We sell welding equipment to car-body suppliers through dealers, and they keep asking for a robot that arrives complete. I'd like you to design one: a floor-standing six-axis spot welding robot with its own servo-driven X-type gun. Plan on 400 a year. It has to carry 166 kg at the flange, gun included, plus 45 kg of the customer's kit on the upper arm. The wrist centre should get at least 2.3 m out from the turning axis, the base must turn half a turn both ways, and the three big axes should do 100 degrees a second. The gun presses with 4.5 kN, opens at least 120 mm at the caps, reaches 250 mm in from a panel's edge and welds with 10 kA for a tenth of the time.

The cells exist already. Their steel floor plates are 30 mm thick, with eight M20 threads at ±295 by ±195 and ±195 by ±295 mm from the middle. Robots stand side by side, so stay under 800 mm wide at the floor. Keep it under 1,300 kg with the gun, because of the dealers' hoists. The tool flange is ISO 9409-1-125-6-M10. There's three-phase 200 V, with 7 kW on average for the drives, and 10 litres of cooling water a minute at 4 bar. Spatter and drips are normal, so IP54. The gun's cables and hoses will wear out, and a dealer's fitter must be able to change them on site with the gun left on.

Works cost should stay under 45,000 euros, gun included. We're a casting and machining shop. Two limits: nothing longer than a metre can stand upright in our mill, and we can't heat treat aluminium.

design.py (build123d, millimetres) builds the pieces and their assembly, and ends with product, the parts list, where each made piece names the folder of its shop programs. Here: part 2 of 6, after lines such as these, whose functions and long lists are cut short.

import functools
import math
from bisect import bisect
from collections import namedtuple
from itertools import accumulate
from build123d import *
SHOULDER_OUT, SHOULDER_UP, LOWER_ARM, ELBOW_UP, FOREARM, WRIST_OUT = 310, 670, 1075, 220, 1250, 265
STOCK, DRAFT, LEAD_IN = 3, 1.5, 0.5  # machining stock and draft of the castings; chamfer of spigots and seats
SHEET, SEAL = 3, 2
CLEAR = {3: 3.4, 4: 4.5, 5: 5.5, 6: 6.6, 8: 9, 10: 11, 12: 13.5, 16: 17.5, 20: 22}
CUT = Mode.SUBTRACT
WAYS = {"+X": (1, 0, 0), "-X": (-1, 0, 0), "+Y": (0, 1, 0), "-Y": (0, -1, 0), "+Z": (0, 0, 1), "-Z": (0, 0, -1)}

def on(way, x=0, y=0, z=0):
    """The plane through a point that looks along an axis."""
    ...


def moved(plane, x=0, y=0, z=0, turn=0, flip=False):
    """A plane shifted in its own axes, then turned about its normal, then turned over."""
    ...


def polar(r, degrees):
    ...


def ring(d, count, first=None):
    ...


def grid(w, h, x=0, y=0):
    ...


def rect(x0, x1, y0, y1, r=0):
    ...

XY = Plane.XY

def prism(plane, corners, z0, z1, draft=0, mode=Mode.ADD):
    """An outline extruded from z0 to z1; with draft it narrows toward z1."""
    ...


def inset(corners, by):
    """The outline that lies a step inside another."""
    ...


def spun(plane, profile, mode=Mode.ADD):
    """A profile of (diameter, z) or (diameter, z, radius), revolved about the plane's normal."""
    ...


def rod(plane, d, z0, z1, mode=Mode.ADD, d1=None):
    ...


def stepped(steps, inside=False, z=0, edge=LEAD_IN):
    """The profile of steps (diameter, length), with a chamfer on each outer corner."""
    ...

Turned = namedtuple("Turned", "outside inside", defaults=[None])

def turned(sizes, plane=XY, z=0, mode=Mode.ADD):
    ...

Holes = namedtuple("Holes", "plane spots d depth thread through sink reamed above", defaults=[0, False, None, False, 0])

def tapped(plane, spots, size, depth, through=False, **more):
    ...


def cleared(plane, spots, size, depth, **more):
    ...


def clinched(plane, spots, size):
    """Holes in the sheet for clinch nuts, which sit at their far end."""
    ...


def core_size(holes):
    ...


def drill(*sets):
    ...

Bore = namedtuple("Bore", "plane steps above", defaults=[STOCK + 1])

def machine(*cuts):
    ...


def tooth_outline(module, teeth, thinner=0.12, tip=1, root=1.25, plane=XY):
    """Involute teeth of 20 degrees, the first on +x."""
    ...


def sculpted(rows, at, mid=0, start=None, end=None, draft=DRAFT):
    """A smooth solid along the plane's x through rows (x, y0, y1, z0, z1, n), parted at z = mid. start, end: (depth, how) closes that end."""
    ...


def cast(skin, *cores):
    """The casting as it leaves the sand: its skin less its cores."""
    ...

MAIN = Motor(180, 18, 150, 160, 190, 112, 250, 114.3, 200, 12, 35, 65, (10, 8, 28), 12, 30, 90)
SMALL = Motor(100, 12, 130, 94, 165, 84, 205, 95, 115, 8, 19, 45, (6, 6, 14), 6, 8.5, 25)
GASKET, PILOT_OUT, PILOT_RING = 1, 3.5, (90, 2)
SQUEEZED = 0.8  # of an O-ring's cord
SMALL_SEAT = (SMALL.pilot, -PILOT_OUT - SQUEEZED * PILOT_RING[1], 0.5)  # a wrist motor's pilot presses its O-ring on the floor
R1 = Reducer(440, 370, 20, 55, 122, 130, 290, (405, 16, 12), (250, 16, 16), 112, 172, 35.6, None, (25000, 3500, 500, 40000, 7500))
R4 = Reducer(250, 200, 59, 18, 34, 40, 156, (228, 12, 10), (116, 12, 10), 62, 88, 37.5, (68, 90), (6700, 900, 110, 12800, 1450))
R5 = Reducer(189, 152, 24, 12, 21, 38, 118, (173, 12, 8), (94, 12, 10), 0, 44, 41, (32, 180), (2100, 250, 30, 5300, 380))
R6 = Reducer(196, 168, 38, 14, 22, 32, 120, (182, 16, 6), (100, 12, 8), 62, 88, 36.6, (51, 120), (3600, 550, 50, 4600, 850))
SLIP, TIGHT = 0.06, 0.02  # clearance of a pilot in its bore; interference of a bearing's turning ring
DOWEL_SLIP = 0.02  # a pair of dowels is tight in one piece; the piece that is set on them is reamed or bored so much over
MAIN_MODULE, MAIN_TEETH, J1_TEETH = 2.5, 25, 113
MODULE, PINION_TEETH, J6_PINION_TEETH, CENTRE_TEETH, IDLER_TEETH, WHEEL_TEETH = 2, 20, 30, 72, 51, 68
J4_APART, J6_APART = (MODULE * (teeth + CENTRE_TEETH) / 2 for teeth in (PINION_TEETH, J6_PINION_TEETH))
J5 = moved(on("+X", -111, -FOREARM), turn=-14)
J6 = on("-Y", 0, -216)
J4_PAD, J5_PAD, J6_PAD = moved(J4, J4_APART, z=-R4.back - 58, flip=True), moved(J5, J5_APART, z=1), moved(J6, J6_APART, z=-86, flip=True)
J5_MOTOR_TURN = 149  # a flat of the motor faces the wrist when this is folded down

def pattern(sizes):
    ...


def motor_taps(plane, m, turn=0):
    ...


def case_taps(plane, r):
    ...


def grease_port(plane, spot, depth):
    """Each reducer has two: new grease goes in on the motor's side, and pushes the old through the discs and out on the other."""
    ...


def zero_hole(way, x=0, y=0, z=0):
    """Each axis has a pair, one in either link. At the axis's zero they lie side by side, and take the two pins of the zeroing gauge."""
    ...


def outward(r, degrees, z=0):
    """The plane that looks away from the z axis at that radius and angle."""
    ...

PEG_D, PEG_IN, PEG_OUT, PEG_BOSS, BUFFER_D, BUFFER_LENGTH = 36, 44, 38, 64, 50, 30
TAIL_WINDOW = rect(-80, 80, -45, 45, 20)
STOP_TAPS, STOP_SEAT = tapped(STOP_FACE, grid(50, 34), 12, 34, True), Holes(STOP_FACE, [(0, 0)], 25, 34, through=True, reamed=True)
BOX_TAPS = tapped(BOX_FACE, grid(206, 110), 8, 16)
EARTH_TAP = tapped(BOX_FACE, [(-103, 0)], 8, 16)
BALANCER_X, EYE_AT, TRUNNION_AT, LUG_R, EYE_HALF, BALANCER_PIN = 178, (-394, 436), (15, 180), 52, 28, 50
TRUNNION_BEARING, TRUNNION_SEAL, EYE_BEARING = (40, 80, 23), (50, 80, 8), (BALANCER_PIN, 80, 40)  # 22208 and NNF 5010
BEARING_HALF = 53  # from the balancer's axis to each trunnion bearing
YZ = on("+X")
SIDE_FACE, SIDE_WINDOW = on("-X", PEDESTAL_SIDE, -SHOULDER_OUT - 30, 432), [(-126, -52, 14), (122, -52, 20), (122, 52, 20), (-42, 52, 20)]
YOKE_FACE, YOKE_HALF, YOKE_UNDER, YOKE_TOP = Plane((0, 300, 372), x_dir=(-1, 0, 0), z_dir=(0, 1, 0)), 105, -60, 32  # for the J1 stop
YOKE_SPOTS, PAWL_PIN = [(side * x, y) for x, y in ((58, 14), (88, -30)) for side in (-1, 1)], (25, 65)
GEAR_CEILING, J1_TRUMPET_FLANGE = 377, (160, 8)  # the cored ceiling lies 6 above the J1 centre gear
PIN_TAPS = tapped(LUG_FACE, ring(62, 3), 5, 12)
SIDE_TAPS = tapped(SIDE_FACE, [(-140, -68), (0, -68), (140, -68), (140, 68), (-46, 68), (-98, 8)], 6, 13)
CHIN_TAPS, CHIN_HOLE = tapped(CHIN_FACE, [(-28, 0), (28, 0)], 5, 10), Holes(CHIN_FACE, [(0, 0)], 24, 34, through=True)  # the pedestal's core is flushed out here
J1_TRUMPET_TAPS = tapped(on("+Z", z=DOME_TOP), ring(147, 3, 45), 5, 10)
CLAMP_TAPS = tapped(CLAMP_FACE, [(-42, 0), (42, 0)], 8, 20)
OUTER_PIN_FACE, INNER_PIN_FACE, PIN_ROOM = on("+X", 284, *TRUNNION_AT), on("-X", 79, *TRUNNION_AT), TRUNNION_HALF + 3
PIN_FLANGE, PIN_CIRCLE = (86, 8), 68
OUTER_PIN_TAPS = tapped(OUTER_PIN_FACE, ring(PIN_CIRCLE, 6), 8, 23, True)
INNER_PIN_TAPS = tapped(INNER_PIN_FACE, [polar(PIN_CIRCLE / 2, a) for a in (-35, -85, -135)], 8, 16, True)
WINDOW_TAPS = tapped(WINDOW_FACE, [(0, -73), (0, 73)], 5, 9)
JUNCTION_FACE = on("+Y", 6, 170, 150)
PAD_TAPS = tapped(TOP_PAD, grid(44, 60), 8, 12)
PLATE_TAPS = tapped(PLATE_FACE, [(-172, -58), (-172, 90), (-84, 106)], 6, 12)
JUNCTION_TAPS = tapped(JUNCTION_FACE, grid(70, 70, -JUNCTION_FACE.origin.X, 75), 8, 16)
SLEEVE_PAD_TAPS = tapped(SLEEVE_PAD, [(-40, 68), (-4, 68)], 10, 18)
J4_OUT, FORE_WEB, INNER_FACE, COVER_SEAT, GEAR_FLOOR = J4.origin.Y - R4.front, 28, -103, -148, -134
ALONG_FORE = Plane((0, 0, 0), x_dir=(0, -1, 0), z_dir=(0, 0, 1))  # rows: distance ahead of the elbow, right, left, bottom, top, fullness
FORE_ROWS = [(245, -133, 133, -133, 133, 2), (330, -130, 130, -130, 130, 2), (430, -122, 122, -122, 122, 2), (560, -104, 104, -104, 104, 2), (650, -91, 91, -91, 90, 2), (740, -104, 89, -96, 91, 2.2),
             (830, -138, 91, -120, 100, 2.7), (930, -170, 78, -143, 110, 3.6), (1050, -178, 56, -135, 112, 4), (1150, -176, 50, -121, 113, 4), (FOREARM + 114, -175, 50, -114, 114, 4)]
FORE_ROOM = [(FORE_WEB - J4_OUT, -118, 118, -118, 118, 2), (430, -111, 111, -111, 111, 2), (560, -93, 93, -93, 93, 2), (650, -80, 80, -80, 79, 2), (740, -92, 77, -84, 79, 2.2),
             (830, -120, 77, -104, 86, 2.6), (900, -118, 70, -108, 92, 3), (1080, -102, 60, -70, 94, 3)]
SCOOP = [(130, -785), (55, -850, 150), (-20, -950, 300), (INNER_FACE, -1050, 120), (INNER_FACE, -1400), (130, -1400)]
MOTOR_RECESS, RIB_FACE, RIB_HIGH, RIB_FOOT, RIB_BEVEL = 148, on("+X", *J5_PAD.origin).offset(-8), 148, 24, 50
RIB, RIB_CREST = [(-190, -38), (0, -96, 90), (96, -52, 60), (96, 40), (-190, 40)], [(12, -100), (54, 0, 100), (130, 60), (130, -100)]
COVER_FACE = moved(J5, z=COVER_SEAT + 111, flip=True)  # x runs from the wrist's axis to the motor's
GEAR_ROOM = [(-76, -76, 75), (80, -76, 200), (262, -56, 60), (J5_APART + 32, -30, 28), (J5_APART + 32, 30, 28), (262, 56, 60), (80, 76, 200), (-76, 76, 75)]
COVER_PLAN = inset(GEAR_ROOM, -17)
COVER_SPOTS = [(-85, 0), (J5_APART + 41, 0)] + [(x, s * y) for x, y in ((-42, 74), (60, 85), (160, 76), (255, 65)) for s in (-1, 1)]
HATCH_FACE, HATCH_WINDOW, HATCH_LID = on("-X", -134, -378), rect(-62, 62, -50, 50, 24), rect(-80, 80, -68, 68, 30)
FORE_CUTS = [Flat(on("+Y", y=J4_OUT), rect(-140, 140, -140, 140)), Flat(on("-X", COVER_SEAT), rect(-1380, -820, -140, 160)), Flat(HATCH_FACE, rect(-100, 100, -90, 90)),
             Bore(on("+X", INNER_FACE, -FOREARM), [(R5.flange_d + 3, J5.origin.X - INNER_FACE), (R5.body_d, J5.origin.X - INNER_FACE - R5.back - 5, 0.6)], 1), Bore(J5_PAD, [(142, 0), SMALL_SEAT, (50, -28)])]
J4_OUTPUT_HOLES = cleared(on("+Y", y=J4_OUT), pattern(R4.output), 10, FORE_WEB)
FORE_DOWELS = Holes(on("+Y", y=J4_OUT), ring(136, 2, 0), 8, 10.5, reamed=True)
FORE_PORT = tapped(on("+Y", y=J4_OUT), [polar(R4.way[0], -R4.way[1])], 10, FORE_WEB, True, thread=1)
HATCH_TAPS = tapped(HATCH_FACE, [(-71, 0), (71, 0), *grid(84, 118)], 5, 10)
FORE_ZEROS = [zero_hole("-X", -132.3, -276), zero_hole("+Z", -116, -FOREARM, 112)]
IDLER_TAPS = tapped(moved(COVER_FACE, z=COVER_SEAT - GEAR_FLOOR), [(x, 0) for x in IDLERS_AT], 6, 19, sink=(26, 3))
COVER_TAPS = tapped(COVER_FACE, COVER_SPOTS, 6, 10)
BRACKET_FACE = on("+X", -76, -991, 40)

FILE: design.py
BRACKET_TAPS = tapped(BRACKET_FACE, [(0, -18), (0, 18)], 6, 12)
FORE_HOLES = [J4_OUTPUT_HOLES, FORE_DOWELS, case_taps(J5, R5), motor_taps(J5_PAD, SMALL, J5_MOTOR_TURN), IDLER_TAPS, COVER_TAPS, BRACKET_TAPS, FORE_PORT, HATCH_TAPS, *FORE_ZEROS]
COVER_HIGH, COVER_RIM, COVER_GASKET = 29, 10, 0.5
COVER_HOLES = cleared(on("+Z", z=COVER_RIM), COVER_SPOTS, 6, COVER_RIM, sink=(12, 2), above=COVER_HIGH)
COVER_PORTS = [grease_port(on("+Z", z=COVER_HIGH - 1), (66, 0), 6)]


@functools.cache
def forearm_skin():
    with BuildPart() as p:
        add(sculpted(FORE_ROWS, ALONG_FORE, end=(114, "y"), draft=0.6))
        prism(COVER_FACE, inset(COVER_PLAN, -3), 6, -40, 14)
        prism(HATCH_FACE, inset(HATCH_LID, -2), STOCK, -42)
        prism(RIB_FACE, RIB, 0, RIB_HIGH)
        prism(RIB_FACE, RIB, 0, -RIB_FOOT, RIB_BEVEL)
    return p.part


@functools.cache
def forearm_cores():
    with BuildPart() as room:
        add(sculpted(FORE_ROOM, ALONG_FORE, end=(90, "dome"), draft=0))
        rod(J5_PAD, MOTOR_RECESS, -20, STOCK, CUT)
        prism(HATCH_FACE, HATCH_LID, -17, 0, mode=CUT)
        prism(BRACKET_FACE, rect(-15, 20, -50, 34, 6), -44, 0, mode=CUT)
        prism(XY, SCOOP, -165, 135)
        rod(J5_PAD, MOTOR_RECESS, STOCK, 200)
        prism(on("+Z", *J5_PAD.origin), RIB_CREST, 0, -94)
        rod(J5, R5.body_d - 6, -30, 30)
        prism(HATCH_FACE, HATCH_WINDOW, -50, 10)
        rod(on("+Y", y=J4_OUT), 56, -FORE_WEB - 5, 16)
        rod(on("+Y", y=J4_OUT), 280, STOCK, 60)
        prism(XY, rect(-220, COVER_SEAT - STOCK, -1400, -800), -165, 135)
        prism(COVER_FACE, GEAR_ROOM, COVER_SEAT - GEAR_FLOOR, 10)
    return [room.part]


@functools.cache
def make_forearm():
    with BuildPart() as p:
        cast(forearm_skin(), *forearm_cores())
        machine(*FORE_CUTS)
        drill(*FORE_HOLES)
    return p.part


@functools.cache
def side_cover_skin():
    with BuildPart() as p:
        prism(XY, inset(GEAR_ROOM, -7), 0, COVER_HIGH, 8)
        fillet(p.edges().group_by(Axis.Z)[-1], 11)
        prism(XY, COVER_PLAN, -STOCK, COVER_RIM, 3)
    return p.part


@functools.cache
def side_cover_cores():
    with BuildPart() as room:
        prism(XY, GEAR_ROOM, -20, COVER_HIGH - 7, 3)
        fillet(room.edges().group_by(Axis.Z)[-1], 5)
    return [room.part]


@functools.cache
def make_side_cover():
    with BuildPart() as p:
        cast(side_cover_skin(), *side_cover_cores())
        prism(XY, inset(COVER_PLAN, -5), 0, -STOCK - 1, mode=CUT)
        drill(COVER_HOLES, *COVER_PORTS)
    return p.part


# ---------------------------------------------------------------- wrist housing
BOSS_R, BOSS_FACE, BOSS_BACK, NOSE_R, J5_OUT = 100, -88, -42, 97.5, J5.origin.X + R5.front
J6_BACK = J6_PAD.origin.Y
WRIST_ROWS = [(-BOSS_R - 2, -95, 40, -BOSS_R - 2, BOSS_R + 2, 3.4), (60, -95, 70, -98, 98, 3), (125, -96, 98, -100, 100, 2.4), (175, -NOSE_R, NOSE_R + 2, -NOSE_R - 2, NOSE_R + 2, 2), (230, -NOSE_R, NOSE_R, -NOSE_R, NOSE_R, 2)]
WRIST_CUTS = [Bore(on("-X", BOSS_FACE), [(2 * BOSS_R + 6, 0), (R5.out_d, BOSS_FACE - J5_OUT, 0.6)], 10),
              Bore(J6, [(2 * NOSE_R + 8, 0), (R6.body_d, -61, 0.6), (75, -69, 0.5), (64, -90)]), Bore(J6_PAD, [(140, 0), SMALL_SEAT, (70, -60)])]
J5_OUTPUT_HOLES = cleared(on("+X", BOSS_BACK), pattern(R5.output), 10, BOSS_BACK - J5_OUT, sink=(18, 11))
WRIST_PORTS = [grease_port(on("+X", J6_APART + 54, -176), (0, 0), 28), grease_port(J5_OUTPUT_HOLES.plane, polar(*R5.way), BOSS_BACK - J5_OUT)]
WRIST_ZEROS = [zero_hole("+Z", -72, 0, BOSS_R - 0.6), zero_hole("-X", -NOSE_R, -206)]
WRIST_HOLES = [J5_OUTPUT_HOLES, case_taps(J6, R6), motor_taps(J6_PAD, SMALL), *WRIST_PORTS, *WRIST_ZEROS]


@functools.cache
def wrist_skin():
    with BuildPart() as p:
        add(sculpted(WRIST_ROWS, ALONG_FORE, start=(BOSS_R + 2, "y"), draft=0.6))
        spun(YZ, [(0, BOSS_FACE - 12), (2 * BOSS_R, BOSS_FACE - 12), (2 * BOSS_R - 2, BOSS_BACK - 14), (0, BOSS_BACK - 14)])
        for way in (1, -1):
            prism(XY, rect(40, J6_APART + 57, -204, -110, 8), 0, way * 56, DRAFT)
    return p.part


@functools.cache
def wrist_cores():
    with BuildPart() as room:
        prism(XY, [(BOSS_BACK, 130), (BOSS_BACK, J6_BACK + STOCK, 62), (190, J6_BACK + STOCK), (190, 130)], -120, 120)
        rod(on("+Y"), 92, J6_BACK + STOCK + 1, 120)
        spun(J6, [(0, 50), (204, 50), (204, STOCK), (R6.body_d - 6, STOCK), (R6.body_d - 6, -58), (58, -58), (58, -100), (0, -100)])
        rod(J6_PAD, 64, -57, 10)
    with BuildPart() as face:
        spun(on("-X", BOSS_FACE), [(0, 50), (204, 50), (204, STOCK), (R5.out_d - 6, STOCK), (R5.out_d - 6, -12), (0, -12)])
    return [room.part, face.part]


@functools.cache
def make_wrist_housing():
    with BuildPart() as p:
        cast(wrist_skin(), *wrist_cores())
        machine(*WRIST_CUTS)
        drill(*WRIST_HOLES)
    return p.part


# ---------------------------------------------------------------- gears, tubes and pins
MAIN_WIDTH, COLLAR_LENGTH, GEAR_WIDTH, HUB_D, HUB_LENGTH, RECESS = 30, 36, 16, 32, 30, 3
Gear = namedtuple("Gear", "blank module teeth start width keyway", defaults=[None])


def tip(module, teeth):
    return module * (teeth + 2)


MAIN_GEAR = Gear(Turned([(tip(MAIN_MODULE, MAIN_TEETH), MAIN_WIDTH)], [(MAIN.shaft, MAIN_WIDTH)]), MAIN_MODULE, MAIN_TEETH, 0, MAIN_WIDTH, (10, 20.8))  # keyways to DIN 6885
WHEEL_BORE, IDLER_HUB, CIRCLIP_GROOVE = 22, 4, (49.5, 1.85)  # the groove is that of a DIN 472 ring of 47
PINION, J6_PINION, J5_WHEEL = (Gear(Turned([(HUB_D, hub), (tip(MODULE, teeth), GEAR_WIDTH)], [(bore, hub + GEAR_WIDTH)]), MODULE, teeth, hub, GEAR_WIDTH, (6, bore / 2 + 2.8))
                               for teeth, hub, bore in ((PINION_TEETH, HUB_LENGTH, SMALL.shaft), (J6_PINION_TEETH, HUB_LENGTH, SMALL.shaft), (WHEEL_TEETH, 3, WHEEL_BORE)))
IDLER = Gear(Turned([(60, IDLER_HUB), (tip(MODULE, IDLER_TEETH), GEAR_WIDTH)], [(47 - TIGHT, IDLER_HUB + 14), (42, 2)]), MODULE, IDLER_TEETH, IDLER_HUB, GEAR_WIDTH)
CENTRE_GEAR = Gear(Turned([(tip(MODULE, CENTRE_TEETH), GEAR_WIDTH)], [(R4.input_d, RECESS), (R4.bore, GEAR_WIDTH - RECESS)]), MODULE, CENTRE_TEETH, 0, GEAR_WIDTH)
J1_GEAR = Gear(Turned([(tip(MAIN_MODULE, J1_TEETH), 25), (138, 4), (130 + TIGHT, 18)], [(R1.input_d, RECESS), (114, 44)]), MAIN_MODULE, J1_TEETH, 0, 25)
CENTRE_HOLES = cleared(on("+Z", z=GEAR_WIDTH), ring(75, 6), 5, GEAR_WIDTH - RECESS, sink=(9.5, 5.5))
J1_GEAR_HOLES = cleared(on("+Z", z=25), ring(156, 8), 8, 25 - RECESS, sink=(14, 9))
COLLAR = Turned([(45, COLLAR_LENGTH)], [(MAIN.shaft + 0.1, COLLAR_LENGTH)])
MAIN_PLATE, SMALL_PLATE = Turned([(48, 6)], [(CLEAR[12], 6)]), Turned([(27, 4)], [(CLEAR[6], 4)])
IDLER_PIN = Turned([(26 - SLIP, 9), (20, 13.8)], [(CLEAR[6], 22.8)])
# The cable tubes are the shafts of lip seals: each ends in the 20 degree lead-in of DIN 3760, and has a hardened and ground track (from, to)
Tube = namedtuple("Tube", "blank lead_in track groove", defaults=[None])
J1_TUBE = Tube(Turned([(124, 5), (110, 247)], [(100, 252)]), (104.6, 7.5), (215, 244.5))
GROOVE_D, GROOVE_WIDE, GROOVE_BACK, GROOVE_RAMP = 58, 3, 10, 3  # for the trumpet's set screws; the seal's lip climbs out of it over the ramp
J4_TUBE, J6_TUBE = (Tube(Turned([(72, 4), (60, long - 4)], [(54, long)]), (56, 5.5), (long - 60, long - 18), long - GROOVE_BACK) for long in (179, 143))
TRUMPET_D, TRUMPET_ON, TRUMPET_OUT = 72, 14, 10  # the cables bend over these, and not over the tubes' ends
TRUMPET_OUTSIDE = stepped([(TRUMPET_D, TRUMPET_ON + TRUMPET_OUT)], edge=1)
TRUMPET_INSIDE = [(62.1, 0), (60.1, 1), (60.1, TRUMPET_ON), (53, TRUMPET_ON), (53, TRUMPET_ON + 2), (55, TRUMPET_ON + 6), (63, TRUMPET_ON + TRUMPET_OUT)]
SET_SCREW, DOG_POINT = (4, 8), (2.5, 2)  # the points of two stand in the tube's groove, and hold the trumpet however warm it gets
TRUMPET_TAPS = [tapped(outward(TRUMPET_D / 2, angle, TRUMPET_ON - GROOVE_BACK + GROOVE_WIDE / 2), [(0, 0)], SET_SCREW[0], 6.5, True) for angle in (-45, 45)]
# J1's trumpet is screwed to the turret, so that it turns with the harness that leans on it. It reaches over the fixed tube's rim without touching it
J1_TRUMPET_HIGH, J1_TRUMPET_ON = 54, 15
J1_TRUMPET_OUTSIDE = stepped([J1_TRUMPET_FLANGE, (134, J1_TRUMPET_HIGH - J1_TRUMPET_FLANGE[1])], edge=1)
J1_TRUMPET_INSIDE = [(116, 0), (114, 1), (114, J1_TRUMPET_ON), (98, J1_TRUMPET_ON), (96, J1_TRUMPET_ON + 2), (96, 22), (99, 31), (105, 40), (114, 48), (128, J1_TRUMPET_HIGH)]
J1_TRUMPET_HOLES = cleared(on("+Z", z=J1_TRUMPET_FLANGE[1]), J1_TRUMPET_TAPS.spots, 5, J1_TRUMPET_FLANGE[1])
PIN_FLOAT = 0.25  # the balancer's end play to each side, which takes up the widths of barrel, bearings, pins and arm
OUTER_PIN, INNER_PIN = (Turned([(TRUNNION_BEARING[0] - 0.02, TRUNNION_BEARING[2]), (TRUNNION_SEAL[0] - 0.03, abs(face.origin.X - BALANCER_X) - BEARING_HALF - TRUNNION_BEARING[2] - PIN_FLOAT), PIN_FLANGE])
                        for face in (OUTER_PIN_FACE, INNER_PIN_FACE))
PEG = Turned([(PEG_D + 0.04, PEG_IN + PEG_OUT)])
EYE_PIN = Turned([(BALANCER_PIN - 0.02, 132), (74, 6)])
EYE_PIN_HOLES = [cleared(on("+Z", z=138), PIN_TAPS.spots, 5, 6), tapped(on("+Z", z=138), [(0, 0)], 10, 8, thread=1), Holes(on("+Z", z=130), [(0, 0)], 9, 66),
                 Holes(on("+X", BALANCER_PIN / 2, 0, 68), [(0, 0)], 4, BALANCER_PIN / 2 - 3, through=True)]


def length_of(sizes):
    return sum(step[1] for step in sizes.outside)


def trunnion_holes(pin, taps, nipple):
    """Screws, nipple and grease way; the grease comes out behind the bearing, and leaves under the seal's lip."""
    top = on("+Z", z=length_of(pin))
    return [cleared(top, taps.spots, 8, PIN_FLANGE[1]), tapped(top, [nipple], 10, 8, thread=1), Holes(top.offset(-8), [nipple], 7, length_of(pin) - 8, through=True)]


OUTER_PIN_HOLES, INNER_PIN_HOLES = trunnion_holes(OUTER_PIN, OUTER_PIN_TAPS, (0, 0)), trunnion_holes(INNER_PIN, INNER_PIN_TAPS, (1, -12))


def tube_profile(tube):
    (d, _), (end_d, cone), long = tube.blank.outside[-1], tube.lead_in, length_of(tube.blank)
    return stepped(tube.blank.outside)[:-2] + [(d, long - cone), (end_d, long)]


# ISO 9409-1-125-6-M10: six M10 on 125, a pilot of 80, a rim of 160 and a dowel of 10
TOOL_CIRCLE, TOOL_PILOT, TOOL_RIM, TOOL_THICK = 125, 80, 160, 25
TOOL_FLANGE = Turned([(TOOL_RIM, TOOL_THICK)], [(R6.out_d, 8), (54, 11), (TOOL_PILOT, 6)])
TOOL_FACE = on("+Z", z=TOOL_THICK)
TOOL_TAPS, TOOL_DOWEL = tapped(TOOL_FACE, ring(TOOL_CIRCLE, 6), 10, 12.5), Holes(TOOL_FACE, [(TOOL_CIRCLE / 2, 0)], 10, 10, reamed=True)
J6_OUTPUT_HOLES = cleared(TOOL_FACE, pattern(R6.output), 8, TOOL_THICK - 8, sink=(14, 9))
TOOL_PORT = tapped(outward(TOOL_RIM / 2, R6.way[1], 14), [(0, 0)], 10, 9, thread=1)
TOOL_WAYS = [Holes(TOOL_PORT.plane.offset(-9), [(0, 0)], 5, TOOL_RIM / 2 - 6 - R6.way[0]), Holes(on("-Z", z=8), [polar(R6.way[0], -R6.way[1])], 5, 6), zero_hole("-X", -TOOL_RIM / 2, 0, 14)]


def cut_gear(g):
    turned(g.blank)
    blank = Face(Wire.make_circle(tip(g.module, g.teeth) / 2 + 3))
    extrude(Pos(0, 0, g.start) * (blank - tooth_outline(g.module, g.teeth, tip=1.1)), g.width, dir=(0, 0, 1), mode=CUT)
    if g.keyway:
        prism(XY, rect(0, g.keyway[1], -g.keyway[0] / 2, g.keyway[0] / 2), 0, g.start + g.width, mode=CUT)


def make_input_gear():
    with BuildPart() as p:
        cut_gear(MAIN_GEAR)
    return p.part


def make_wrist_pinion():
    with BuildPart() as p:
        cut_gear(PINION)
    return p.part


def make_j6_pinion():
    with BuildPart() as p:
        cut_gear(J6_PINION)
    return p.part


def make_j5_wheel():
    with BuildPart() as p:
        cut_gear(J5_WHEEL)
    return p.part


def make_idler():
    with BuildPart() as p:
        cut_gear(IDLER)
        rod(XY, CIRCLIP_GROOVE[0], IDLER_HUB - CIRCLIP_GROOVE[1], IDLER_HUB, CUT)
    return p.part


def make_centre_gear():
    with BuildPart() as p:
        cut_gear(CENTRE_GEAR)
        drill(CENTRE_HOLES)
    return p.part


def make_j1_centre_gear():
    with BuildPart() as p:
        cut_gear(J1_GEAR)
        drill(J1_GEAR_HOLES)
    return p.part


def round_piece(sizes, *holes):
    with BuildPart() as p:
        turned(sizes)
        drill(*holes)
    return p.part


def make_gear_collar():
    return round_piece(COLLAR)


def make_holding_plate():
    return round_piece(MAIN_PLATE)


def make_end_plate():
    return round_piece(SMALL_PLATE)


def make_idler_pin():
    return round_piece(IDLER_PIN)


def cable_tube_piece(tube):
    with BuildPart() as p:
        spun(XY, tube_profile(tube) + stepped(tube.blank.inside, True)[::-1])
        if tube.groove:
            d = tube.blank.outside[-1][0]
            spun(XY, [(2 * d - GROOVE_D, tube.groove - 2 * GROOVE_RAMP), (GROOVE_D, tube.groove), (GROOVE_D, tube.groove + GROOVE_WIDE), (2 * d - GROOVE_D, tube.groove + GROOVE_WIDE)], CUT)
    return p.part


def make_j1_cable_tube():
    return cable_tube_piece(J1_TUBE)


def make_j4_cable_tube():
    return cable_tube_piece(J4_TUBE)


def make_wrist_cable_tube():
    return cable_tube_piece(J6_TUBE)


def make_cable_trumpet():
    with BuildPart() as p:
        spun(XY, TRUMPET_OUTSIDE + TRUMPET_INSIDE[::-1])
        drill(*TRUMPET_TAPS)
    return p.part


def make_j1_trumpet():
    with BuildPart() as p:
        spun(XY, J1_TRUMPET_OUTSIDE + J1_TRUMPET_INSIDE[::-1])
        drill(J1_TRUMPET_HOLES)
    return p.part


def make_outer_trunnion():
    return round_piece(OUTER_PIN, *OUTER_PIN_HOLES)


def make_inner_trunnion():
    return round_piece(INNER_PIN, *INNER_PIN_HOLES)


def make_stop_peg():
    return round_piece(PEG)


def make_balancer_pin():
    return round_piece(EYE_PIN, *EYE_PIN_HOLES)


def make_tool_flange():
    return round_piece(TOOL_FLANGE, TOOL_TAPS, TOOL_DOWEL, J6_OUTPUT_HOLES, TOOL_PORT, *TOOL_WAYS)


# ---------------------------------------------------------------- covers, boxes and brackets
# A folded piece: its floor lies on z = 0, and the walls on the sides named rise to that height
Tray = namedtuple("Tray", "length width high sides thick radius", defaults=[SHEET, SHEET])
CORNER_GAP = 0.5  # the boxes' corners and lids are shut with sealant, which isn't drawn


def circle(d, x=0, y=0):
    return rect(x - d / 2, x + d / 2, y - d / 2, y + d / 2, d / 2)


def plate(corners, thick, *holes, windows=()):
    with BuildPart() as p:
        prism(XY, corners, 0, thick)
        for window in windows:
            prism(XY, window, 0, thick, mode=CUT)
        drill(*holes)
    return p.part


def through(spots, size, thick):
    return cleared(on("+Z", z=thick), spots, size, thick)


def flat_span(tray, axis):
    """Half the floor's flat part along X or Y."""
    half = (tray.length if axis == "X" else tray.width) / 2
    return half - tray.thick - tray.radius if "+" + axis in tray.sides else half


def folded(tray, *holes, windows=()):
    t, r = tray.thick, tray.radius
    with BuildPart() as p:
        prism(XY, rect(-flat_span(tray, "X"), flat_span(tray, "X"), -flat_span(tray, "Y"), flat_span(tray, "Y")), 0, t)
        for side in tray.sides:
            across = "Y" if "X" in side else "X"
            start, run = flat_span(tray, side[1]), flat_span(tray, across) - CORNER_GAP * ("+" + across in tray.sides)
            end = Plane((0, 0, 0), x_dir=WAYS[side], z_dir=Vector(WAYS[side]).cross(Vector(0, 0, 1)))
            prism(end, [(start, 0), (start + r + t, 0, r + t), (start + r + t, tray.high), (start + r, tray.high), (start + r, t, r), (start, t)], -run, run)
        for plane, window in windows:
            prism(plane, window, 0.1, -t - 0.1, mode=CUT)
        drill(*holes)
    return p.part


MOTOR_GASKET, GASKET_BORE, MOTOR_HOLES = rect(-90, 90, -90, 90, 12), 115, ring(MAIN.circle, 4, 45)
TURRET_LID = [(-152, -80, 12), (152, -80, 12), (152, 80, 12), (-56, 80, 20), (-152, -36, 20)]
WINDOW_LID, BATTERY_PLATE, CHIN_LID = rect(-31, 31, -82, 82, 30), rect(-72, 72, -38, 38, 6), rect(-38, 38, -22, 22, 6)
ELBOW_PLATE = [(-189, -82, 8), (-100, -82, 4), (-150, 0, 126), (-66, 114, 4), (-189, 110, 8)]
BOX = Tray(640, 156, 100, ["+X", "-X", "+Y", "-Y"])
PANEL = Tray(BOX.length - 2 * SHEET, BOX.width - 2 * SHEET - 1, 24, BOX.sides)
BOX_TOP, LID_AT = on("-Y", 0, -BOX.width / 2, 44), 240
BULKHEAD, BOX_DRAINS = inset(TAIL_WINDOW, 8), Holes(on("+Y", 0, BOX.width / 2, 20), [(x, 0) for x in (-280, 0, 280)], 6, SHEET, through=True)
BOX_WINDOWS = [(on("+Z", z=SHEET), BULKHEAD), (moved(BOX_TOP, LID_AT), rect(-54, 54, -31, 31, 5))]
LID_NUTS = clinched(moved(BOX_TOP, LID_AT), [(-63, 0), (63, 0)], 5)
BOX_ENDS = [cleared(on(way, WAYS[way][0] * BOX.length / 2, 0, BOX.high - 16), [(-50, 0), (50, 0)], 5, SHEET) for way in ("+X", "-X")]
BOX_HOLES = [through(BOX_TAPS.spots, 8, SHEET), through(EARTH_TAP.spots, 8, SHEET), *BOX_ENDS, LID_NUTS, BOX_DRAINS]
# Three sizes of heavy-duty bulkhead housing to EN 175301-801, so that no plug fits another's socket: 24 B, 10 B and 16 B. at: across and down; screws and window: their lengths
Socket = namedtuple("Socket", "at screws window")
MOTOR_SOCKET, WELD_SOCKET, SIGNAL_SOCKET = SOCKETS = Socket((0, -30), 130, 108), Socket((70, 30), 83, 65), Socket((-62, 30), 103, 86)
SOCKET_ROWS, SOCKET_WIDE, SOCKET_BACK, PANEL_FACE = 32, 35, 14, on("-Z")
PANEL_WINDOWS = [(on("+Z", s.at[0], -s.at[1], SHEET), rect(-s.window / 2, s.window / 2, -SOCKET_WIDE / 2, SOCKET_WIDE / 2, 3)) for s in SOCKETS]
SOCKET_NUTS = clinched(PANEL_FACE, [spot for s in SOCKETS for spot in grid(s.screws, SOCKET_ROWS, *s.at)], 4)
PANEL_NUTS = [clinched(on(way, WAYS[way][0] * PANEL.length / 2, 0, 16), [(-50, 0), (50, 0)], 5) for way in ("+X", "-X")]
PANEL_EARTH_NUT = clinched(on("+Z", z=SHEET), [(-170, 20)], 5)
PANEL_HOLES = [SOCKET_NUTS, *PANEL_NUTS, PANEL_EARTH_NUT]
BOARD, BOARD_THICK, BOARD_SPOTS, SPACER = rect(-50, 50, -29, 29, 3), 1.6, grid(92, 50), 8
CELL_ROWS, CELL_PLUS = (-18, 0, 18), -17  # three AA holders, each on two pegs
CELL_PEGS = [(CELL_PLUS + x, row + y) for row in CELL_ROWS for x, y in ((2.75, 6), (49.25, -6))]
LID_SPACER_TAPS = tapped(on("+Z", z=SHEET), BOARD_SPOTS, 3, SHEET, True)
JUNCTION = Tray(170, 270, 116, BOX.sides)  # it carries the gun coupling and guides the gun's bundle; it holds no terminal, and it drains
JUNCTION_LID = Tray(JUNCTION.length - 2 * SHEET, JUNCTION.width - 2 * SHEET - 1, 24, ["+X", "-X"])
JUNCTION_ENDS = [cleared(on(way, WAYS[way][0] * JUNCTION.length / 2, 0, JUNCTION.high - 16), [(-100, 0), (100, 0)], 5, SHEET) for way in ("+X", "-X")]
RING_WINDOW, RING_BORE, ENTRY = 62, 52, rect(-56, 56, -50, 50, 30)
ROLL_AT = (-JUNCTION_FACE.origin.X, JUNCTION_FACE.origin.Z - ELBOW_UP)  # where J4's axis passes the box
COUPLING_FACE, COUPLING_D = on("-X", -JUNCTION.length / 2, 10, 48), 64
COUPLING_NUTS, EARTH_NUT = clinched(COUPLING_FACE, grid(COUPLING_D, COUPLING_D), 5), clinched(on("+Z", z=SHEET), [(0, 76)], 5)
JUNCTION_DRAINS = Holes(on("+Y", 0, JUNCTION.width / 2, 20), [(-60, 0), (60, 0)], 6, SHEET, through=True)
JUNCTION_HOLES = [through(JUNCTION_TAPS.spots, 8, SHEET), *JUNCTION_ENDS, COUPLING_NUTS, EARTH_NUT, JUNCTION_DRAINS]
JUNCTION_WINDOWS = [(on("+Z", *ROLL_AT, SHEET), ENTRY), (COUPLING_FACE, circle(COUPLING_D))]
JUNCTION_LID_NUTS = [clinched(on(way, WAYS[way][0] * JUNCTION_LID.length / 2, 0, 16), [(-100, 0), (100, 0)], 5) for way in ("+X", "-X")]

JUNCTION_LID_WINDOWS = [(on("+Z", ROLL_AT[0], -ROLL_AT[1], SHEET), circle(RING_WINDOW))]
# The sleeve's last clamp stands on a bracket over the lower arm's head, in the sector that the arm never reaches. It holds the J3 loop on the arm's outer side
SLEEVE_BRACKET, SLEEVE_REACH = Tray(185, 110, 56, ["+X"], 8, 12), 147
SLEEVE_BRACKET_HOLES = cleared(on("+X", SLEEVE_BRACKET.length / 2, 0, 40), [(-up, 0) for up, _ in SLEEVE_PAD_TAPS.spots], 10, SLEEVE_BRACKET.thick)
SLEEVE_CLAMP_FACE = moved(on("-Z", SLEEVE_BRACKET.length / 2 - SLEEVE_REACH), turn=-90)
SLEEVE_CLAMP_TAPS = tapped(moved(SLEEVE_CLAMP_FACE, z=-SLEEVE_BRACKET.thick, flip=True), CLAMP_TAPS.spots, 8, SLEEVE_BRACKET.thick, True)
BRACKET = Tray(118, 80, 26, ["+X"])  # its ring leads the cables into J5's bend, and lets them turn and slide
BRACKET_HOLES = cleared(on("+X", BRACKET.length / 2, 0, 16), [(z, 0) for _, z in BRACKET_TAPS.spots], 6, SHEET)
BRACKET_WINDOWS = [(on("+Z", BRACKET.length / 2 + BRACKET_FACE.origin.X, 0, SHEET), circle(RING_WINDOW))]
# The gun's loop runs forward in one guide, round through two ring holders on the hose plate, and back strapped into the other guide
HOSE_PLATE_THICK, GUIDE, GUIDES_AT, GUIDE_TURNS = 8, Tray(480, 64, 36, ["+Y", "-Y"]), ((-62, 250), (41, 386)), (90, 98)
HOSE_PLATE = [(-96, -130, 20), (-24, -226, 14), (36, -226, 14), (42, 90, 20), (102, 140, 14), (84, 290, 12), (-30, 290, 12), (-96, 150, 30)]
GUIDE_SPOTS, LOOP_HOLDERS = [(-210, 0), (-120, 0)], [(-62, -90, 0), (6, -202, 90)]
GUIDE_TAPS = tapped(on("+Z", z=HOSE_PLATE_THICK), [tuple(Vector(*spot) + polar(along, turn))[:2] for spot, turn in zip(GUIDES_AT, GUIDE_TURNS) for along, _ in GUIDE_SPOTS], 6, HOSE_PLATE_THICK, True)
LOOP_TAPS = tapped(GUIDE_TAPS.plane, [spot[:2] for spot in LOOP_HOLDERS], 10, HOSE_PLATE_THICK, True)
# J1's stop: a buffered peg on the base's block swings a pawl at the turret's back against either flank of its yoke, so that J1 gets past half a turn both ways.
# The pawl's flared tail then stands upright, square to the buffer, and reaches 37 below its centre. The drive's peak, 39 kN there, bends the pawl with 135 MPa.
STOP_BLOCK, STOP_THICK, STOP_SPIGOT, STOP_COLLAR = rect(-38, 38, -30, 30), 26, 20, PEG_OUT - BUFFER_LENGTH - 2
STOP_BLANK = Turned([(STOP_SEAT.d - SLIP, STOP_SPIGOT), (92, STOP_THICK), (PEG_D + 4, STOP_COLLAR), (PEG_D + 0.04, PEG_OUT - STOP_COLLAR)])
STOP_HOLES = cleared(on("+Z", z=STOP_SPIGOT + STOP_THICK), STOP_TAPS.spots, 12, STOP_THICK, sink=(19, 12.5))
BAR_THICK, BAR_IN, BAR_OUT, BAR_ANGLE = 25, 258, 293, 31
STOP_BAR = [corner for r, way in ((BAR_IN, 1), (BAR_OUT, -1)) for corner in [(*polar(r, -90 - BAR_ANGLE), 0), (0, -r / math.cos(math.radians(BAR_ANGLE)), r - 10), (*polar(r, BAR_ANGLE - 90), 0)][::way]]
BAR_TAPS = tapped(on("+Y", 0, 30, STOP_SPIGOT + STOP_THICK / 2), [(-9, 0), (9, 0)], 8, 14)
BAR_HOLES = cleared(on("+Z", z=BAR_THICK), [(x, -280) for x, _ in BAR_TAPS.spots], 8, BAR_THICK, sink=(14, 12))
PAWL_HALF, PAWL_SHOULDER, PAWL_NECK, PAWL_LENGTH, PAWL_THICK, PAWL_SWING, PAWL_PLAY, PAWL_FLOAT = 32, 70, 110, 155, 25, 30, 0.5, 1
PAWL_CATCH = 36  # from the pivot to the upright flank: the buffer's radius, and the peg's way in the overrun
PAWL_TAIL = [((down * math.sin(math.radians(PAWL_SWING)) - PAWL_CATCH) / math.cos(math.radians(PAWL_SWING)), -down, r) for down, r in ((PAWL_LENGTH, 3), (PAWL_NECK, BUFFER_D / 2 + 1))]
PAWL_SIDE = [*PAWL_TAIL, (PAWL_HALF, -PAWL_SHOULDER, 20), (PAWL_HALF, PAWL_HALF, PAWL_HALF)]
PAWL = PAWL_SIDE + [(-x, y, r) for x, y, r in PAWL_SIDE[::-1]]
PAWL_HOLE = Holes(on("+Z", z=PAWL_THICK), [(0, 0)], PAWL_PIN[0] + PAWL_PLAY, PAWL_THICK, through=True)
YOKE, YOKE_THICK, NOTCH_DEPTH = rect(-YOKE_HALF, YOKE_HALF, YOKE_UNDER, YOKE_TOP), 45, PAWL_THICK + 2 * PAWL_FLOAT
NOTCH_FLANK = [((PAWL_HALF + PAWL_PLAY - y * math.sin(math.radians(PAWL_SWING))) / math.cos(math.radians(PAWL_SWING)), y) for y in (YOKE_UNDER, YOKE_TOP)]
NOTCH = NOTCH_FLANK + [(-x, y) for x, y in NOTCH_FLANK[::-1]]
YOKE_HOLES = cleared(on("+Z", z=YOKE_THICK), YOKE_SPOTS, 16, YOKE_THICK, sink=(26, 19))
YOKE_PIN_HOLE = Holes(YOKE_HOLES.plane, [(0, 0)], PAWL_PIN[0], YOKE_THICK - NOTCH_DEPTH, through=True, reamed=True)


def make_motor_gasket():
    return plate(MOTOR_GASKET, GASKET, through(MOTOR_HOLES, 12, GASKET), windows=[circle(GASKET_BORE)])


def make_side_cover_gasket():
    return plate(COVER_PLAN, COVER_GASKET, through(COVER_SPOTS, 6, COVER_GASKET), windows=[GEAR_ROOM])


def make_turret_cover():
    return plate(TURRET_LID, SHEET, through(SIDE_TAPS.spots, 6, SHEET))


def make_turret_gasket():
    return plate(TURRET_LID, SEAL, through(SIDE_TAPS.spots, 6, SEAL), windows=[SIDE_WINDOW])


def make_window_cover():
    return plate(WINDOW_LID, SHEET, through(WINDOW_TAPS.spots, 5, SHEET))


def make_chin_cover():
    return plate(CHIN_LID, SHEET, through(CHIN_TAPS.spots, 5, SHEET))


def make_hatch_cover():
    return plate(HATCH_LID, SHEET, through(HATCH_TAPS.spots, 5, SHEET))


def make_elbow_plate():
    return plate(ELBOW_PLATE, SHEET, through(PLATE_TAPS.spots, 6, SHEET))


def make_connector_box():
    return folded(BOX, *BOX_HOLES, windows=BOX_WINDOWS)


def make_connector_panel():
    return folded(PANEL, *PANEL_HOLES, windows=PANEL_WINDOWS)


def make_battery_lid():
    return plate(BATTERY_PLATE, SHEET, through(LID_NUTS.spots, 5, SHEET), LID_SPACER_TAPS)


def make_battery_board():
    return plate(BOARD, BOARD_THICK, *(Holes(on("+Z", z=BOARD_THICK), spots, d, BOARD_THICK, through=True) for spots, d in ((BOARD_SPOTS, 3.2), (CELL_PEGS, 2.65))))


def make_junction_box():
    return folded(JUNCTION, *JUNCTION_HOLES, windows=JUNCTION_WINDOWS)


def make_junction_lid():
    return folded(JUNCTION_LID, *JUNCTION_LID_NUTS, windows=JUNCTION_LID_WINDOWS)


def make_cable_bracket():
    return folded(BRACKET, BRACKET_HOLES, windows=BRACKET_WINDOWS)


def make_sleeve_bracket():
    return folded(SLEEVE_BRACKET, SLEEVE_BRACKET_HOLES, SLEEVE_CLAMP_TAPS)


def make_hose_plate():
    return plate(HOSE_PLATE, HOSE_PLATE_THICK, through(PAD_TAPS.spots, 8, HOSE_PLATE_THICK), GUIDE_TAPS, LOOP_TAPS)


def make_hose_guide():
    return folded(GUIDE, through(GUIDE_SPOTS, 6, SHEET))


def make_stop_block():
    with BuildPart() as p:
        turned(STOP_BLANK)
        prism(XY, STOP_BLOCK, 0, length_of(STOP_BLANK), mode=Mode.INTERSECT)
        drill(STOP_HOLES, BAR_TAPS)
    return p.part


def make_stop_bar():
    return plate(STOP_BAR, BAR_THICK, BAR_HOLES)


def make_stop_yoke():
    with BuildPart() as p:
        prism(XY, YOKE, 0, YOKE_THICK)
        prism(XY, NOTCH, 0, NOTCH_DEPTH, mode=CUT)
        drill(YOKE_HOLES, YOKE_PIN_HOLE)
    return p.part


def make_stop_pawl():
    return plate(PAWL, PAWL_THICK, PAWL_HOLE)


# ---------------------------------------------------------------- gun: x toward its motor, y toward the flange, z across its plates
TRUNNION, PIVOT, TAIL = (2, -185), (-85, -426), (-248, -225)
FIXED_X, MOVING_X, ARM_D, ARM_ROOT, ARM_LENGTH, ELECTRODE_Y, JAW_OPENS, TIP_FORCE = -8, -210, 45, -610, 261, -855, 20, 4500
GUN_PLATE, INSULATION, FRAME_HALF, HOLDER_HALF, ADAPTER_LENGTH, HEAD_THICK, EDGE = 14, 2, 50, 30, 50, 20, 2  # the plates are faced on both sides
JAW_HALF = HOLDER_HALF + GUN_PLATE
HEAD_UNDER, TERMINAL_X = -ADAPTER_LENGTH - HEAD_THICK, -42
FIXED_BOLTS, LINK_BOLTS, LEVER_BOLTS = [(-15, -438), (-18, -489), (38, -479), (34, -526)], [(-174, -423), (-174, -471)], [(-233, -450), (-235, -496)]
LINK_DOWEL, LEVER_DOWEL = (tuple(sum(pair) / 2 for pair in zip(*bolts)) for bolts in (LINK_BOLTS, LEVER_BOLTS))
BLIND_DOWEL, JAW_DOWEL = (-268, -418), (16, 80)
TRANSFORMER_BOLTS = [(2, -293), (2, -363)]
SIDE_PLATE = [(-60, HEAD_UNDER), (-60, -300, 200), (-84, -378, 120), (-122, -412, 40), (-126, -483, 8), (-56, -485, 20), (-36, -514, 30), (28, -554, 24), (60, -536, 22), (60, -466, 30), (36, -430, 60), (38, -322, 200), (56, -225, 200), (52, HEAD_UNDER)]
LINK = [(-195, -492, 16), (-120, -492, 20), (-50, -450, 30), (-50, -392, 32), (-195, -402, 16)]
LEVER = [(-284, -212, 30), (-304, -280, 100), (-315, -345, 200), (-307, -418, 60), (-274, -464, 60), (-254, -518, 20), (-206, -522, 24), (-198, -420, 50), (-241, -376, 90), (-258, -300, 80), (-226, -250, 30), (-222, -198, 24)]
# Each weld pulls the levers' hollow edge with 50 MPa, so their edges are milled. They are sunk to the plates' thickness under the bolts and the rod's pin
LEVER_THICK, LEVER_PADS = 19, [rect(-254, -190, -550, -430, 19), rect(-272, -192, -249, -170, 20)]
FIXED_HEAD = [(TERMINAL_X, -416), (TERMINAL_X, -512, 4), (24, -548, 10), (56, -548, 6), (56, -462, 10), (14, -416, 10)]
FIXED_HOLDER = [(TERMINAL_X, -416), (TERMINAL_X, -698, 4), (36, -698, 4), (56, -606, 60), (56, -462, 10), (14, -416, 10)]
MOVING_HOLDER = [(-287, -400, 16), (-287, -428, 20), (-256, -468, 40), (-256, -540, 40), (-264, -562, 40), (-256, -678, 4), (-178, -678, 4), (-178, -512, 12), (-152, -494, 10), (-152, -400, 6)]
PLATE_TOP = on("+Z", z=GUN_PLATE)
BUSH_D, BUSH_SUNK, BUSH_FLANGE = 22, 12, (35, 4)  # the fixed holder's insulating bushes are hollow dowels; a bolt's 29 kN press their flange on the plate with 50 MPa
PIVOT_D, PIVOT_BUSH_D, TRUNNION_D, ROD_PIN_D, ROD_BUSH_D, EYE_BUSH_D, SLIT, SAW_D, SAW_NECK = 25, 32, 20, 16, 20, 22, 2, 125, 26
HEAD_SPOTS, FRAME_SPOTS = [(-70, 0), (70, 0), *grid(50, 72)], grid(70, 2 * FRAME_HALF + GUN_PLATE, -4)
FRAME_DOWEL, FRAME_DOWEL_SPOTS = (6, 20), grid(34, 2 * FRAME_HALF + GUN_PLATE, -4)  # they bring both side plates in line
TRUNNION_SPOTS, KEEPER_SPOTS, SPARE_SPOTS = ring(44, 4), ring(38, 2, 0), [(10, -38), (22, -38)]  # the spare pair takes a user's hose clip
TRUNNION_RELIEF = (62, 74, 1)  # round the head of the trunnion pin, on both faces: diameters and depth
ADAPTER = Turned([(TOOL_PILOT - SLIP, 5), (164, ADAPTER_LENGTH)], [(54, ADAPTER_LENGTH + 1), (66, 4)])
ADAPTER_FACE = on("+Z", z=ADAPTER_LENGTH + 5)
ADAPTER_BOLTS = cleared(ADAPTER_FACE, TOOL_TAPS.spots, 10, ADAPTER_LENGTH, sink=(17, 20))
ADAPTER_PORTS = [tapped(outward(82, a, 22), [(0, 0)], d, deep, thread=1.5, sink=(d + 10, 3)) for a, d, deep in ((120, 20, 14), (60, 16, 14), (170, 20, 11))]  # the third is a spare, and has a blank plug
ADAPTER_HOLES = [ADAPTER_BOLTS, tapped(ADAPTER_FACE, HEAD_SPOTS, 10, 18), Holes(on("-Z", z=5), TOOL_DOWEL.spots, 10, 10.5, reamed=True), *ADAPTER_PORTS,
                 *(Holes(moved(port.plane, z=-17), [(0, 0)], core_size(port), 40, through=True) for port in ADAPTER_PORTS[:2])]
GUN_HEAD = Turned([(66 - SLIP, 3), (176, HEAD_THICK)], [(54, HEAD_THICK + 3)])
HEAD_BOLTS, FRAME_BOLTS = cleared(on("+Z", z=HEAD_THICK + 3), HEAD_SPOTS, 10, HEAD_THICK, sink=(17, 10)), cleared(on("-Z", z=3), FRAME_SPOTS, 8, HEAD_THICK, sink=(14, 9))
HEAD_DOWELS = Holes(HEAD_BOLTS.plane, FRAME_DOWEL_SPOTS, FRAME_DOWEL[0], FRAME_DOWEL[1] / 2, reamed=True)
GUARD = [(-236, -65, 4), (-76, -65, 4), (-76, 65, 4), (-236, 65, 4), (-236, 33), (-150, 33, 30), (-150, -33, 30), (-236, -33)]
GUARD_FACE, GUARD_SPOTS = on("-X", SIDE_PLATE[0][0]), grid(130, 2 * FRAME_HALF + GUN_PLATE, -156)
SIDE_PLATE_HOLES = [Holes(PLATE_TOP, FIXED_BOLTS, BUSH_D, GUN_PLATE, through=True), cleared(PLATE_TOP, TRANSFORMER_BOLTS, 8, GUN_PLATE),
                    Holes(PLATE_TOP, [PIVOT], PIVOT_D, GUN_PLATE, through=True, reamed=True), Holes(PLATE_TOP, [TRUNNION], TRUNNION_D, GUN_PLATE, through=True, reamed=True),
                    tapped(moved(PLATE_TOP, *TRUNNION), TRUNNION_SPOTS, 5, GUN_PLATE, True), tapped(moved(PLATE_TOP, *PIVOT), KEEPER_SPOTS + SPARE_SPOTS, 5, GUN_PLATE, True),
                    Holes(PLATE_TOP, [(40, -502)], 5, GUN_PLATE, through=True)]
PLATE_EDGE = on("+Y", 0, HEAD_UNDER, GUN_PLATE / 2)
SIDE_PLATE_EDGE_HOLES = [tapped(PLATE_EDGE, [(x, 0) for x, _ in FRAME_SPOTS[:2]], 8, 18), Holes(PLATE_EDGE, [(x, 0) for x, _ in FRAME_DOWEL_SPOTS[:2]], FRAME_DOWEL[0] + DOWEL_SLIP, FRAME_DOWEL[1] / 2 + 1, reamed=True),
                         tapped(moved(GUARD_FACE, 0, -GUN_PLATE / 2), [(y, 0) for y, _ in GUARD_SPOTS[:2]], 5, 11)]
LINK_HOLES, LEVER_HOLES = ([cleared(PLATE_TOP, bolts, 12, GUN_PLATE), *(Holes(PLATE_TOP, [spot], d, GUN_PLATE, through=True, reamed=True) for spot, d in (dowel, eye))]
                           for bolts, dowel, eye in ((LINK_BOLTS, (LINK_DOWEL, JAW_DOWEL[0]), (PIVOT, PIVOT_BUSH_D)), (LEVER_BOLTS, (LEVER_DOWEL, JAW_DOWEL[0] + DOWEL_SLIP), (TAIL, ROD_BUSH_D))))
NEAR_DOWEL, FAR_DOWEL = (Holes(on(way, *BLIND_DOWEL, z), [(0, 0)], JAW_DOWEL[0] + DOWEL_SLIP, JAW_DOWEL[1] / 2 - HOLDER_HALF + 1) for way, z in (("-Z", 0), ("+Z", GUN_PLATE)))
LUG, LUG_THICK, LUG_SPOTS = rect(-20, 25, -30, 30), 20, [(-10, -16), (-10, 16)]
# The shunt flexes at every weld, so its 450 mm2 are nine thin ropes of 50 mm2, soldered in; their two rows bow one inside the other
ROPE_D, ROPE_PITCH, ROPE_ROWS, SHUNT_BOW = 9.5, 11, ((7, 5), (17, 4)), (-160, -306)
ROPE_SPOTS = [(x, (k - (count - 1) / 2) * ROPE_PITCH) for x, count in ROPE_ROWS for k in range(count)]
LUG_HOLES = [through(LUG_SPOTS, 8, LUG_THICK), Holes(on("+Z", z=LUG_THICK), ROPE_SPOTS, ROPE_D, 14)]
JAW_LUG_FACE, TRANSFORMER_LUG_FACE = moved(on("+Y", -206, -400), turn=180), on("-X", TERMINAL_X, -298)
BUS_FACE, BUS_BAR, BUS_THICK = on("-X", TERMINAL_X), rect(-490, -346, -24, 24, 5), 10
BUS_TOP, BUS_FOOT = [(-362, -14), (-362, 14)], [(-456, 0), (-477, 0)]
CURRENT_THREAD = 21  # depth of the M8 at the joints that carry the weld current
Holder = namedtuple("Holder", "corners half arm_x end_y fed_from clamp_x clamp_ys bolts dowels")
FIXED = Holder(FIXED_HOLDER, FRAME_HALF - INSULATION, FIXED_X, -698, -1, 25, (-665, -687), FIXED_BOLTS, [])
MOVING = Holder(MOVING_HOLDER, HOLDER_HALF, MOVING_X, -678, 1, -243, (-640, -654, -668), LINK_BOLTS + LEVER_BOLTS, [LINK_DOWEL, LEVER_DOWEL, BLIND_DOWEL])
SLIT_END = Holes(on("-X", -262, -596), [(0, 0)], 16, 12, above=3)  # the moving holder's slit runs out in it
CLIP_TAPS = tapped(on("-X", TERMINAL_X, -668), [(0, -8), (0, 8)], 4, 6)  # in the fixed holder, for a user's spatter shield

# Water goes from a holder's feed port through the feed tube, the water head and the jet to the cap's floor, and comes back round them to the return port
FEED_Y, TUBE_END_Y, RETURN_Y, RETURN_END_Y, RETURN_D = -571, -578, -590, -586, 9
TUBE_D, TUBE_BORE, TUBE_SEAT, ARM_BORE, SHANK_BORE, ARM_RING = 5, 4, 5.1, 12, 7.5, (14, 2)
ELECTRODE_ARM = Turned([(ARM_D - 0.04, ARM_LENGTH)], [(ARM_BORE, ARM_LENGTH)])
TAPER, SHANK_D, SHANK_IN, SEAT_DEPTH, CAP_LENGTH, CAP_SEAT, CAP_ON = 0.1, 14, 13, 16, 20, 12, 8  # both of the shank's ends are tapers of 1:10; the caps' seat is that of ISO 5821
ARM_CROSS = on("+X", ARM_D / 2, 0, ARM_ROOT - ELECTRODE_Y)
SHANK_LENGTH = (FIXED_X - MOVING_X - ARM_D) / 2 + SHANK_IN - CAP_LENGTH + CAP_ON
SHANK_SEAT = [(SHANK_D, 0), (SHANK_D - TAPER * SEAT_DEPTH, -SEAT_DEPTH)]
SHANK = [(SHANK_D + 0.04 - TAPER * SHANK_IN, 0), (SHANK_D + 0.04, SHANK_IN), (SHANK_D + 0.04, SHANK_LENGTH - CAP_ON - 5), (CAP_SEAT + 2 * TAPER, SHANK_LENGTH - CAP_ON - 2), (CAP_SEAT - TAPER * CAP_ON, SHANK_LENGTH)]
ARM_PLUG_TAP, ARM_RING_SEAT = tapped(on("+Z", z=ARM_LENGTH), [(0, 0)], 14, 9, thread=1.5), Holes(on("-Z"), [(0, 0)], ARM_RING[0] + 2 * ARM_RING[1], SQUEEZED * ARM_RING[1])
ARM_POCKET = Holes(ARM_CROSS.offset(-SEAT_DEPTH), [(0, 0)], ARM_BORE, ARM_D / 2 - SEAT_DEPTH)
ARM_DOWEL, ARM_DOWEL_AT, ARM_DOWEL_PLAY = (5, 12), 16, 0.2  # it turns each arm's cap toward the other; it is tight in the arm and has play in the holder
ARM_DOWEL_HOLE = Holes(on("-Z"), [(ARM_DOWEL_AT, 0)], ARM_DOWEL[0], ARM_DOWEL[1] / 2, reamed=True)
# The water head is soldered to the feed tube on the bench and slides in from the arm's tip; its cross hole shows in the shank's seat, and the jet is set into it from there. The arm's plug shuts it in
HEAD_CROSS, TUBE_IN, JET_FOOT = 11.5, 6, 2.5
WATER_HEAD = Turned([(7, 8), (ARM_BORE - 0.1, 11.3)])
HEAD_SIDE = on("+X", ARM_BORE / 2, 0, HEAD_CROSS)
WATER_HEAD_HOLES = [Holes(face, [(0, 0)], d, depth) for face, depths in ((on("-Z"), (TUBE_IN, HEAD_CROSS + 3)), (HEAD_SIDE, (ARM_BORE / 2 - JET_FOOT, ARM_BORE / 2))) for d, depth in zip((TUBE_SEAT, TUBE_BORE), depths)]
FEED_LENGTH, JET_LENGTH = TUBE_END_Y - ELECTRODE_Y - HEAD_CROSS + TUBE_IN - 0.5, 87
BUSH_LENGTH = GUN_PLATE + INSULATION + BUSH_SUNK - 0.5
BUSH = Turned([(BUSH_D - 0.05, BUSH_LENGTH), BUSH_FLANGE], [(12.5, BUSH_LENGTH + BUSH_FLANGE[1])])
END_FLOAT, ROD_EYE_HALF = 0.2, 26  # the jaw's float to each side, between faced plates
PIVOT_BUSH, EYE_BUSH = (Turned([(d + 0.06, long), (flange, thick - END_FLOAT)], [(pin + 0.06, long + thick - END_FLOAT)])
                        for d, long, flange, thick, pin in ((PIVOT_BUSH_D, GUN_PLATE, 44, FRAME_HALF - JAW_HALF, PIVOT_D), (EYE_BUSH_D, ROD_EYE_HALF - 1, 34, HOLDER_HALF - ROD_EYE_HALF, ROD_PIN_D)))
PIVOT_PIN = Turned([(PIVOT_D - 0.03, 2 * (FRAME_HALF + GUN_PLATE)), (50, 6)])
TRUNNION_PIN = Turned([(TRUNNION_D - 0.03, GUN_PLATE + 13), (60, 6)])
ROD_PIN = Turned([(ROD_PIN_D - 0.03, 2 * (JAW_HALF + END_FLOAT)), (27, 4)])
PIVOT_PIN_HOLES, TRUNNION_PIN_HOLES = (cleared(on("+Z", z=pin.outside[0][1] + 6), spots, 5, 6) for pin, spots in ((PIVOT_PIN, KEEPER_SPOTS), (TRUNNION_PIN, TRUNNION_SPOTS)))
ROD_PIN_TAP, PULLER_TAP = tapped(on("-Z"), [(0, 0)], 6, 15), tapped(PIVOT_PIN_HOLES.plane, [(0, 0)], 10, 16)


def holder_holes(h):
    """Bushes and bolts from both faces, or dowels and bolts right through; the clamp's screws, the seat of the copper arm and the water ways to it."""
    faces = [(on("+Z", z=h.half), 1), (on("-Z", z=-h.half), -1)]
    clamp = [(h.clamp_x, y) for y in h.clamp_ys]
    ports = [on("+Z" if s > 0 else "-Z", h.arm_x, y, s * HOLDER_HALF) for y, s in ((FEED_Y, h.fed_from), (RETURN_Y, -h.fed_from))][::h.fed_from]
    floor = on("-Y", h.arm_x, ARM_ROOT)
    return {"fitted": [Holes(face, [(x, s * y) for x, y in h.bolts], BUSH_D, BUSH_SUNK) for face, s in faces] if h is FIXED else [Holes(faces[0][0], h.dowels, JAW_DOWEL[0], 2 * h.half, through=True, reamed=True)],
            "bolts": [tapped(face.offset(-BUSH_SUNK), [(x, s * y) for x, y in h.bolts], 12, 26) for face, s in faces] if h is FIXED else [tapped(faces[0][0], h.bolts, 12, 2 * h.half, True)],
            "clamp": [cleared(on("+Z", z=HOLDER_HALF), clamp, 6, HOLDER_HALF, sink=(11, 6)), tapped(on("+Z"), clamp, 6, HOLDER_HALF, True)],
            "ports": [tapped(port, [(0, 0)], 10, 9, thread=1) for port in ports],
            "water": [Holes(port, [(0, 0)], 7, HOLDER_HALF + past) for port, past in zip(ports[::h.fed_from], (3, 1))]
            + [Holes(floor, [(0, 0)], d, y - ARM_ROOT) for d, y in ((RETURN_D, RETURN_END_Y), (TUBE_SEAT, TUBE_END_Y), (TUBE_BORE, FEED_Y))],
            "seat": [Holes(on("-Y", h.arm_x, h.end_y), [(0, 0)], ARM_D, ARM_ROOT - h.end_y)],
            "dowel": [Holes(floor, [(h.fed_from * ARM_DOWEL_AT, 0)], ARM_DOWEL[0] + ARM_DOWEL_PLAY, ARM_DOWEL[1] / 2 + 1)],
            "current": [tapped(*((BUS_FACE, BUS_FOOT) if h is FIXED else (JAW_LUG_FACE, LUG_SPOTS)), 8, CURRENT_THREAD)]}


def saw_path(h):
    """The slitting saw's centre runs beside the clamp."""
    x = h.arm_x + math.copysign(ARM_D / 2 - 3 + SAW_D / 2, h.clamp_x - h.arm_x)
    return (x, h.end_y - SAW_D), (x, ARM_ROOT - 35)


def slit(h):
    (x, start), (_, end) = saw_path(h)
    prism(XY, rect(x - SAW_D / 2, x + SAW_D / 2, start, end + SAW_D / 2, SAW_D / 2), -SLIT / 2, SLIT / 2, mode=CUT)


def tube_lead_in(h):
    """The drill's point at the end of the return way leads the feed tube into its seat."""
    rod(on("-Y", h.arm_x, RETURN_END_Y), RETURN_D, 0.01, -0.3 * (RETURN_D - TUBE_SEAT), CUT, d1=TUBE_SEAT)


def gun_plate(corners, *holes, thick=GUN_PLATE, under=0, pads=(), reliefs=()):
    """A thicker plate stands out above, or so far under; its pads are sunk to the usual faces."""
    with BuildPart() as p:
        prism(XY, corners, -under, thick - under)
        chamfer(p.edges().group_by(Axis.Z)[0] + p.edges().group_by(Axis.Z)[-1], EDGE)
        for pad in pads:
            prism(XY, pad, *((-under, 0) if under else (GUN_PLATE, thick)), mode=CUT)
        inner, outer, deep = TRUNNION_RELIEF
        for spot in reliefs:
            for z in (0, thick - deep):
                spun(moved(XY, *spot), rect(inner, outer, z, z + deep), CUT)
        drill(*holes)
    return p.part


def make_gun_adapter():
    return round_piece(ADAPTER, *ADAPTER_HOLES)


def make_gun_head():
    return round_piece(GUN_HEAD, HEAD_BOLTS, FRAME_BOLTS, HEAD_DOWELS)


def make_side_plate():
    return gun_plate(SIDE_PLATE, *SIDE_PLATE_HOLES, *SIDE_PLATE_EDGE_HOLES, reliefs=[TRUNNION])


def make_jaw_link():
    return gun_plate(LINK, *LINK_HOLES)


def make_near_lever():
    return gun_plate(LEVER, *LEVER_HOLES, NEAR_DOWEL, thick=LEVER_THICK, pads=LEVER_PADS)
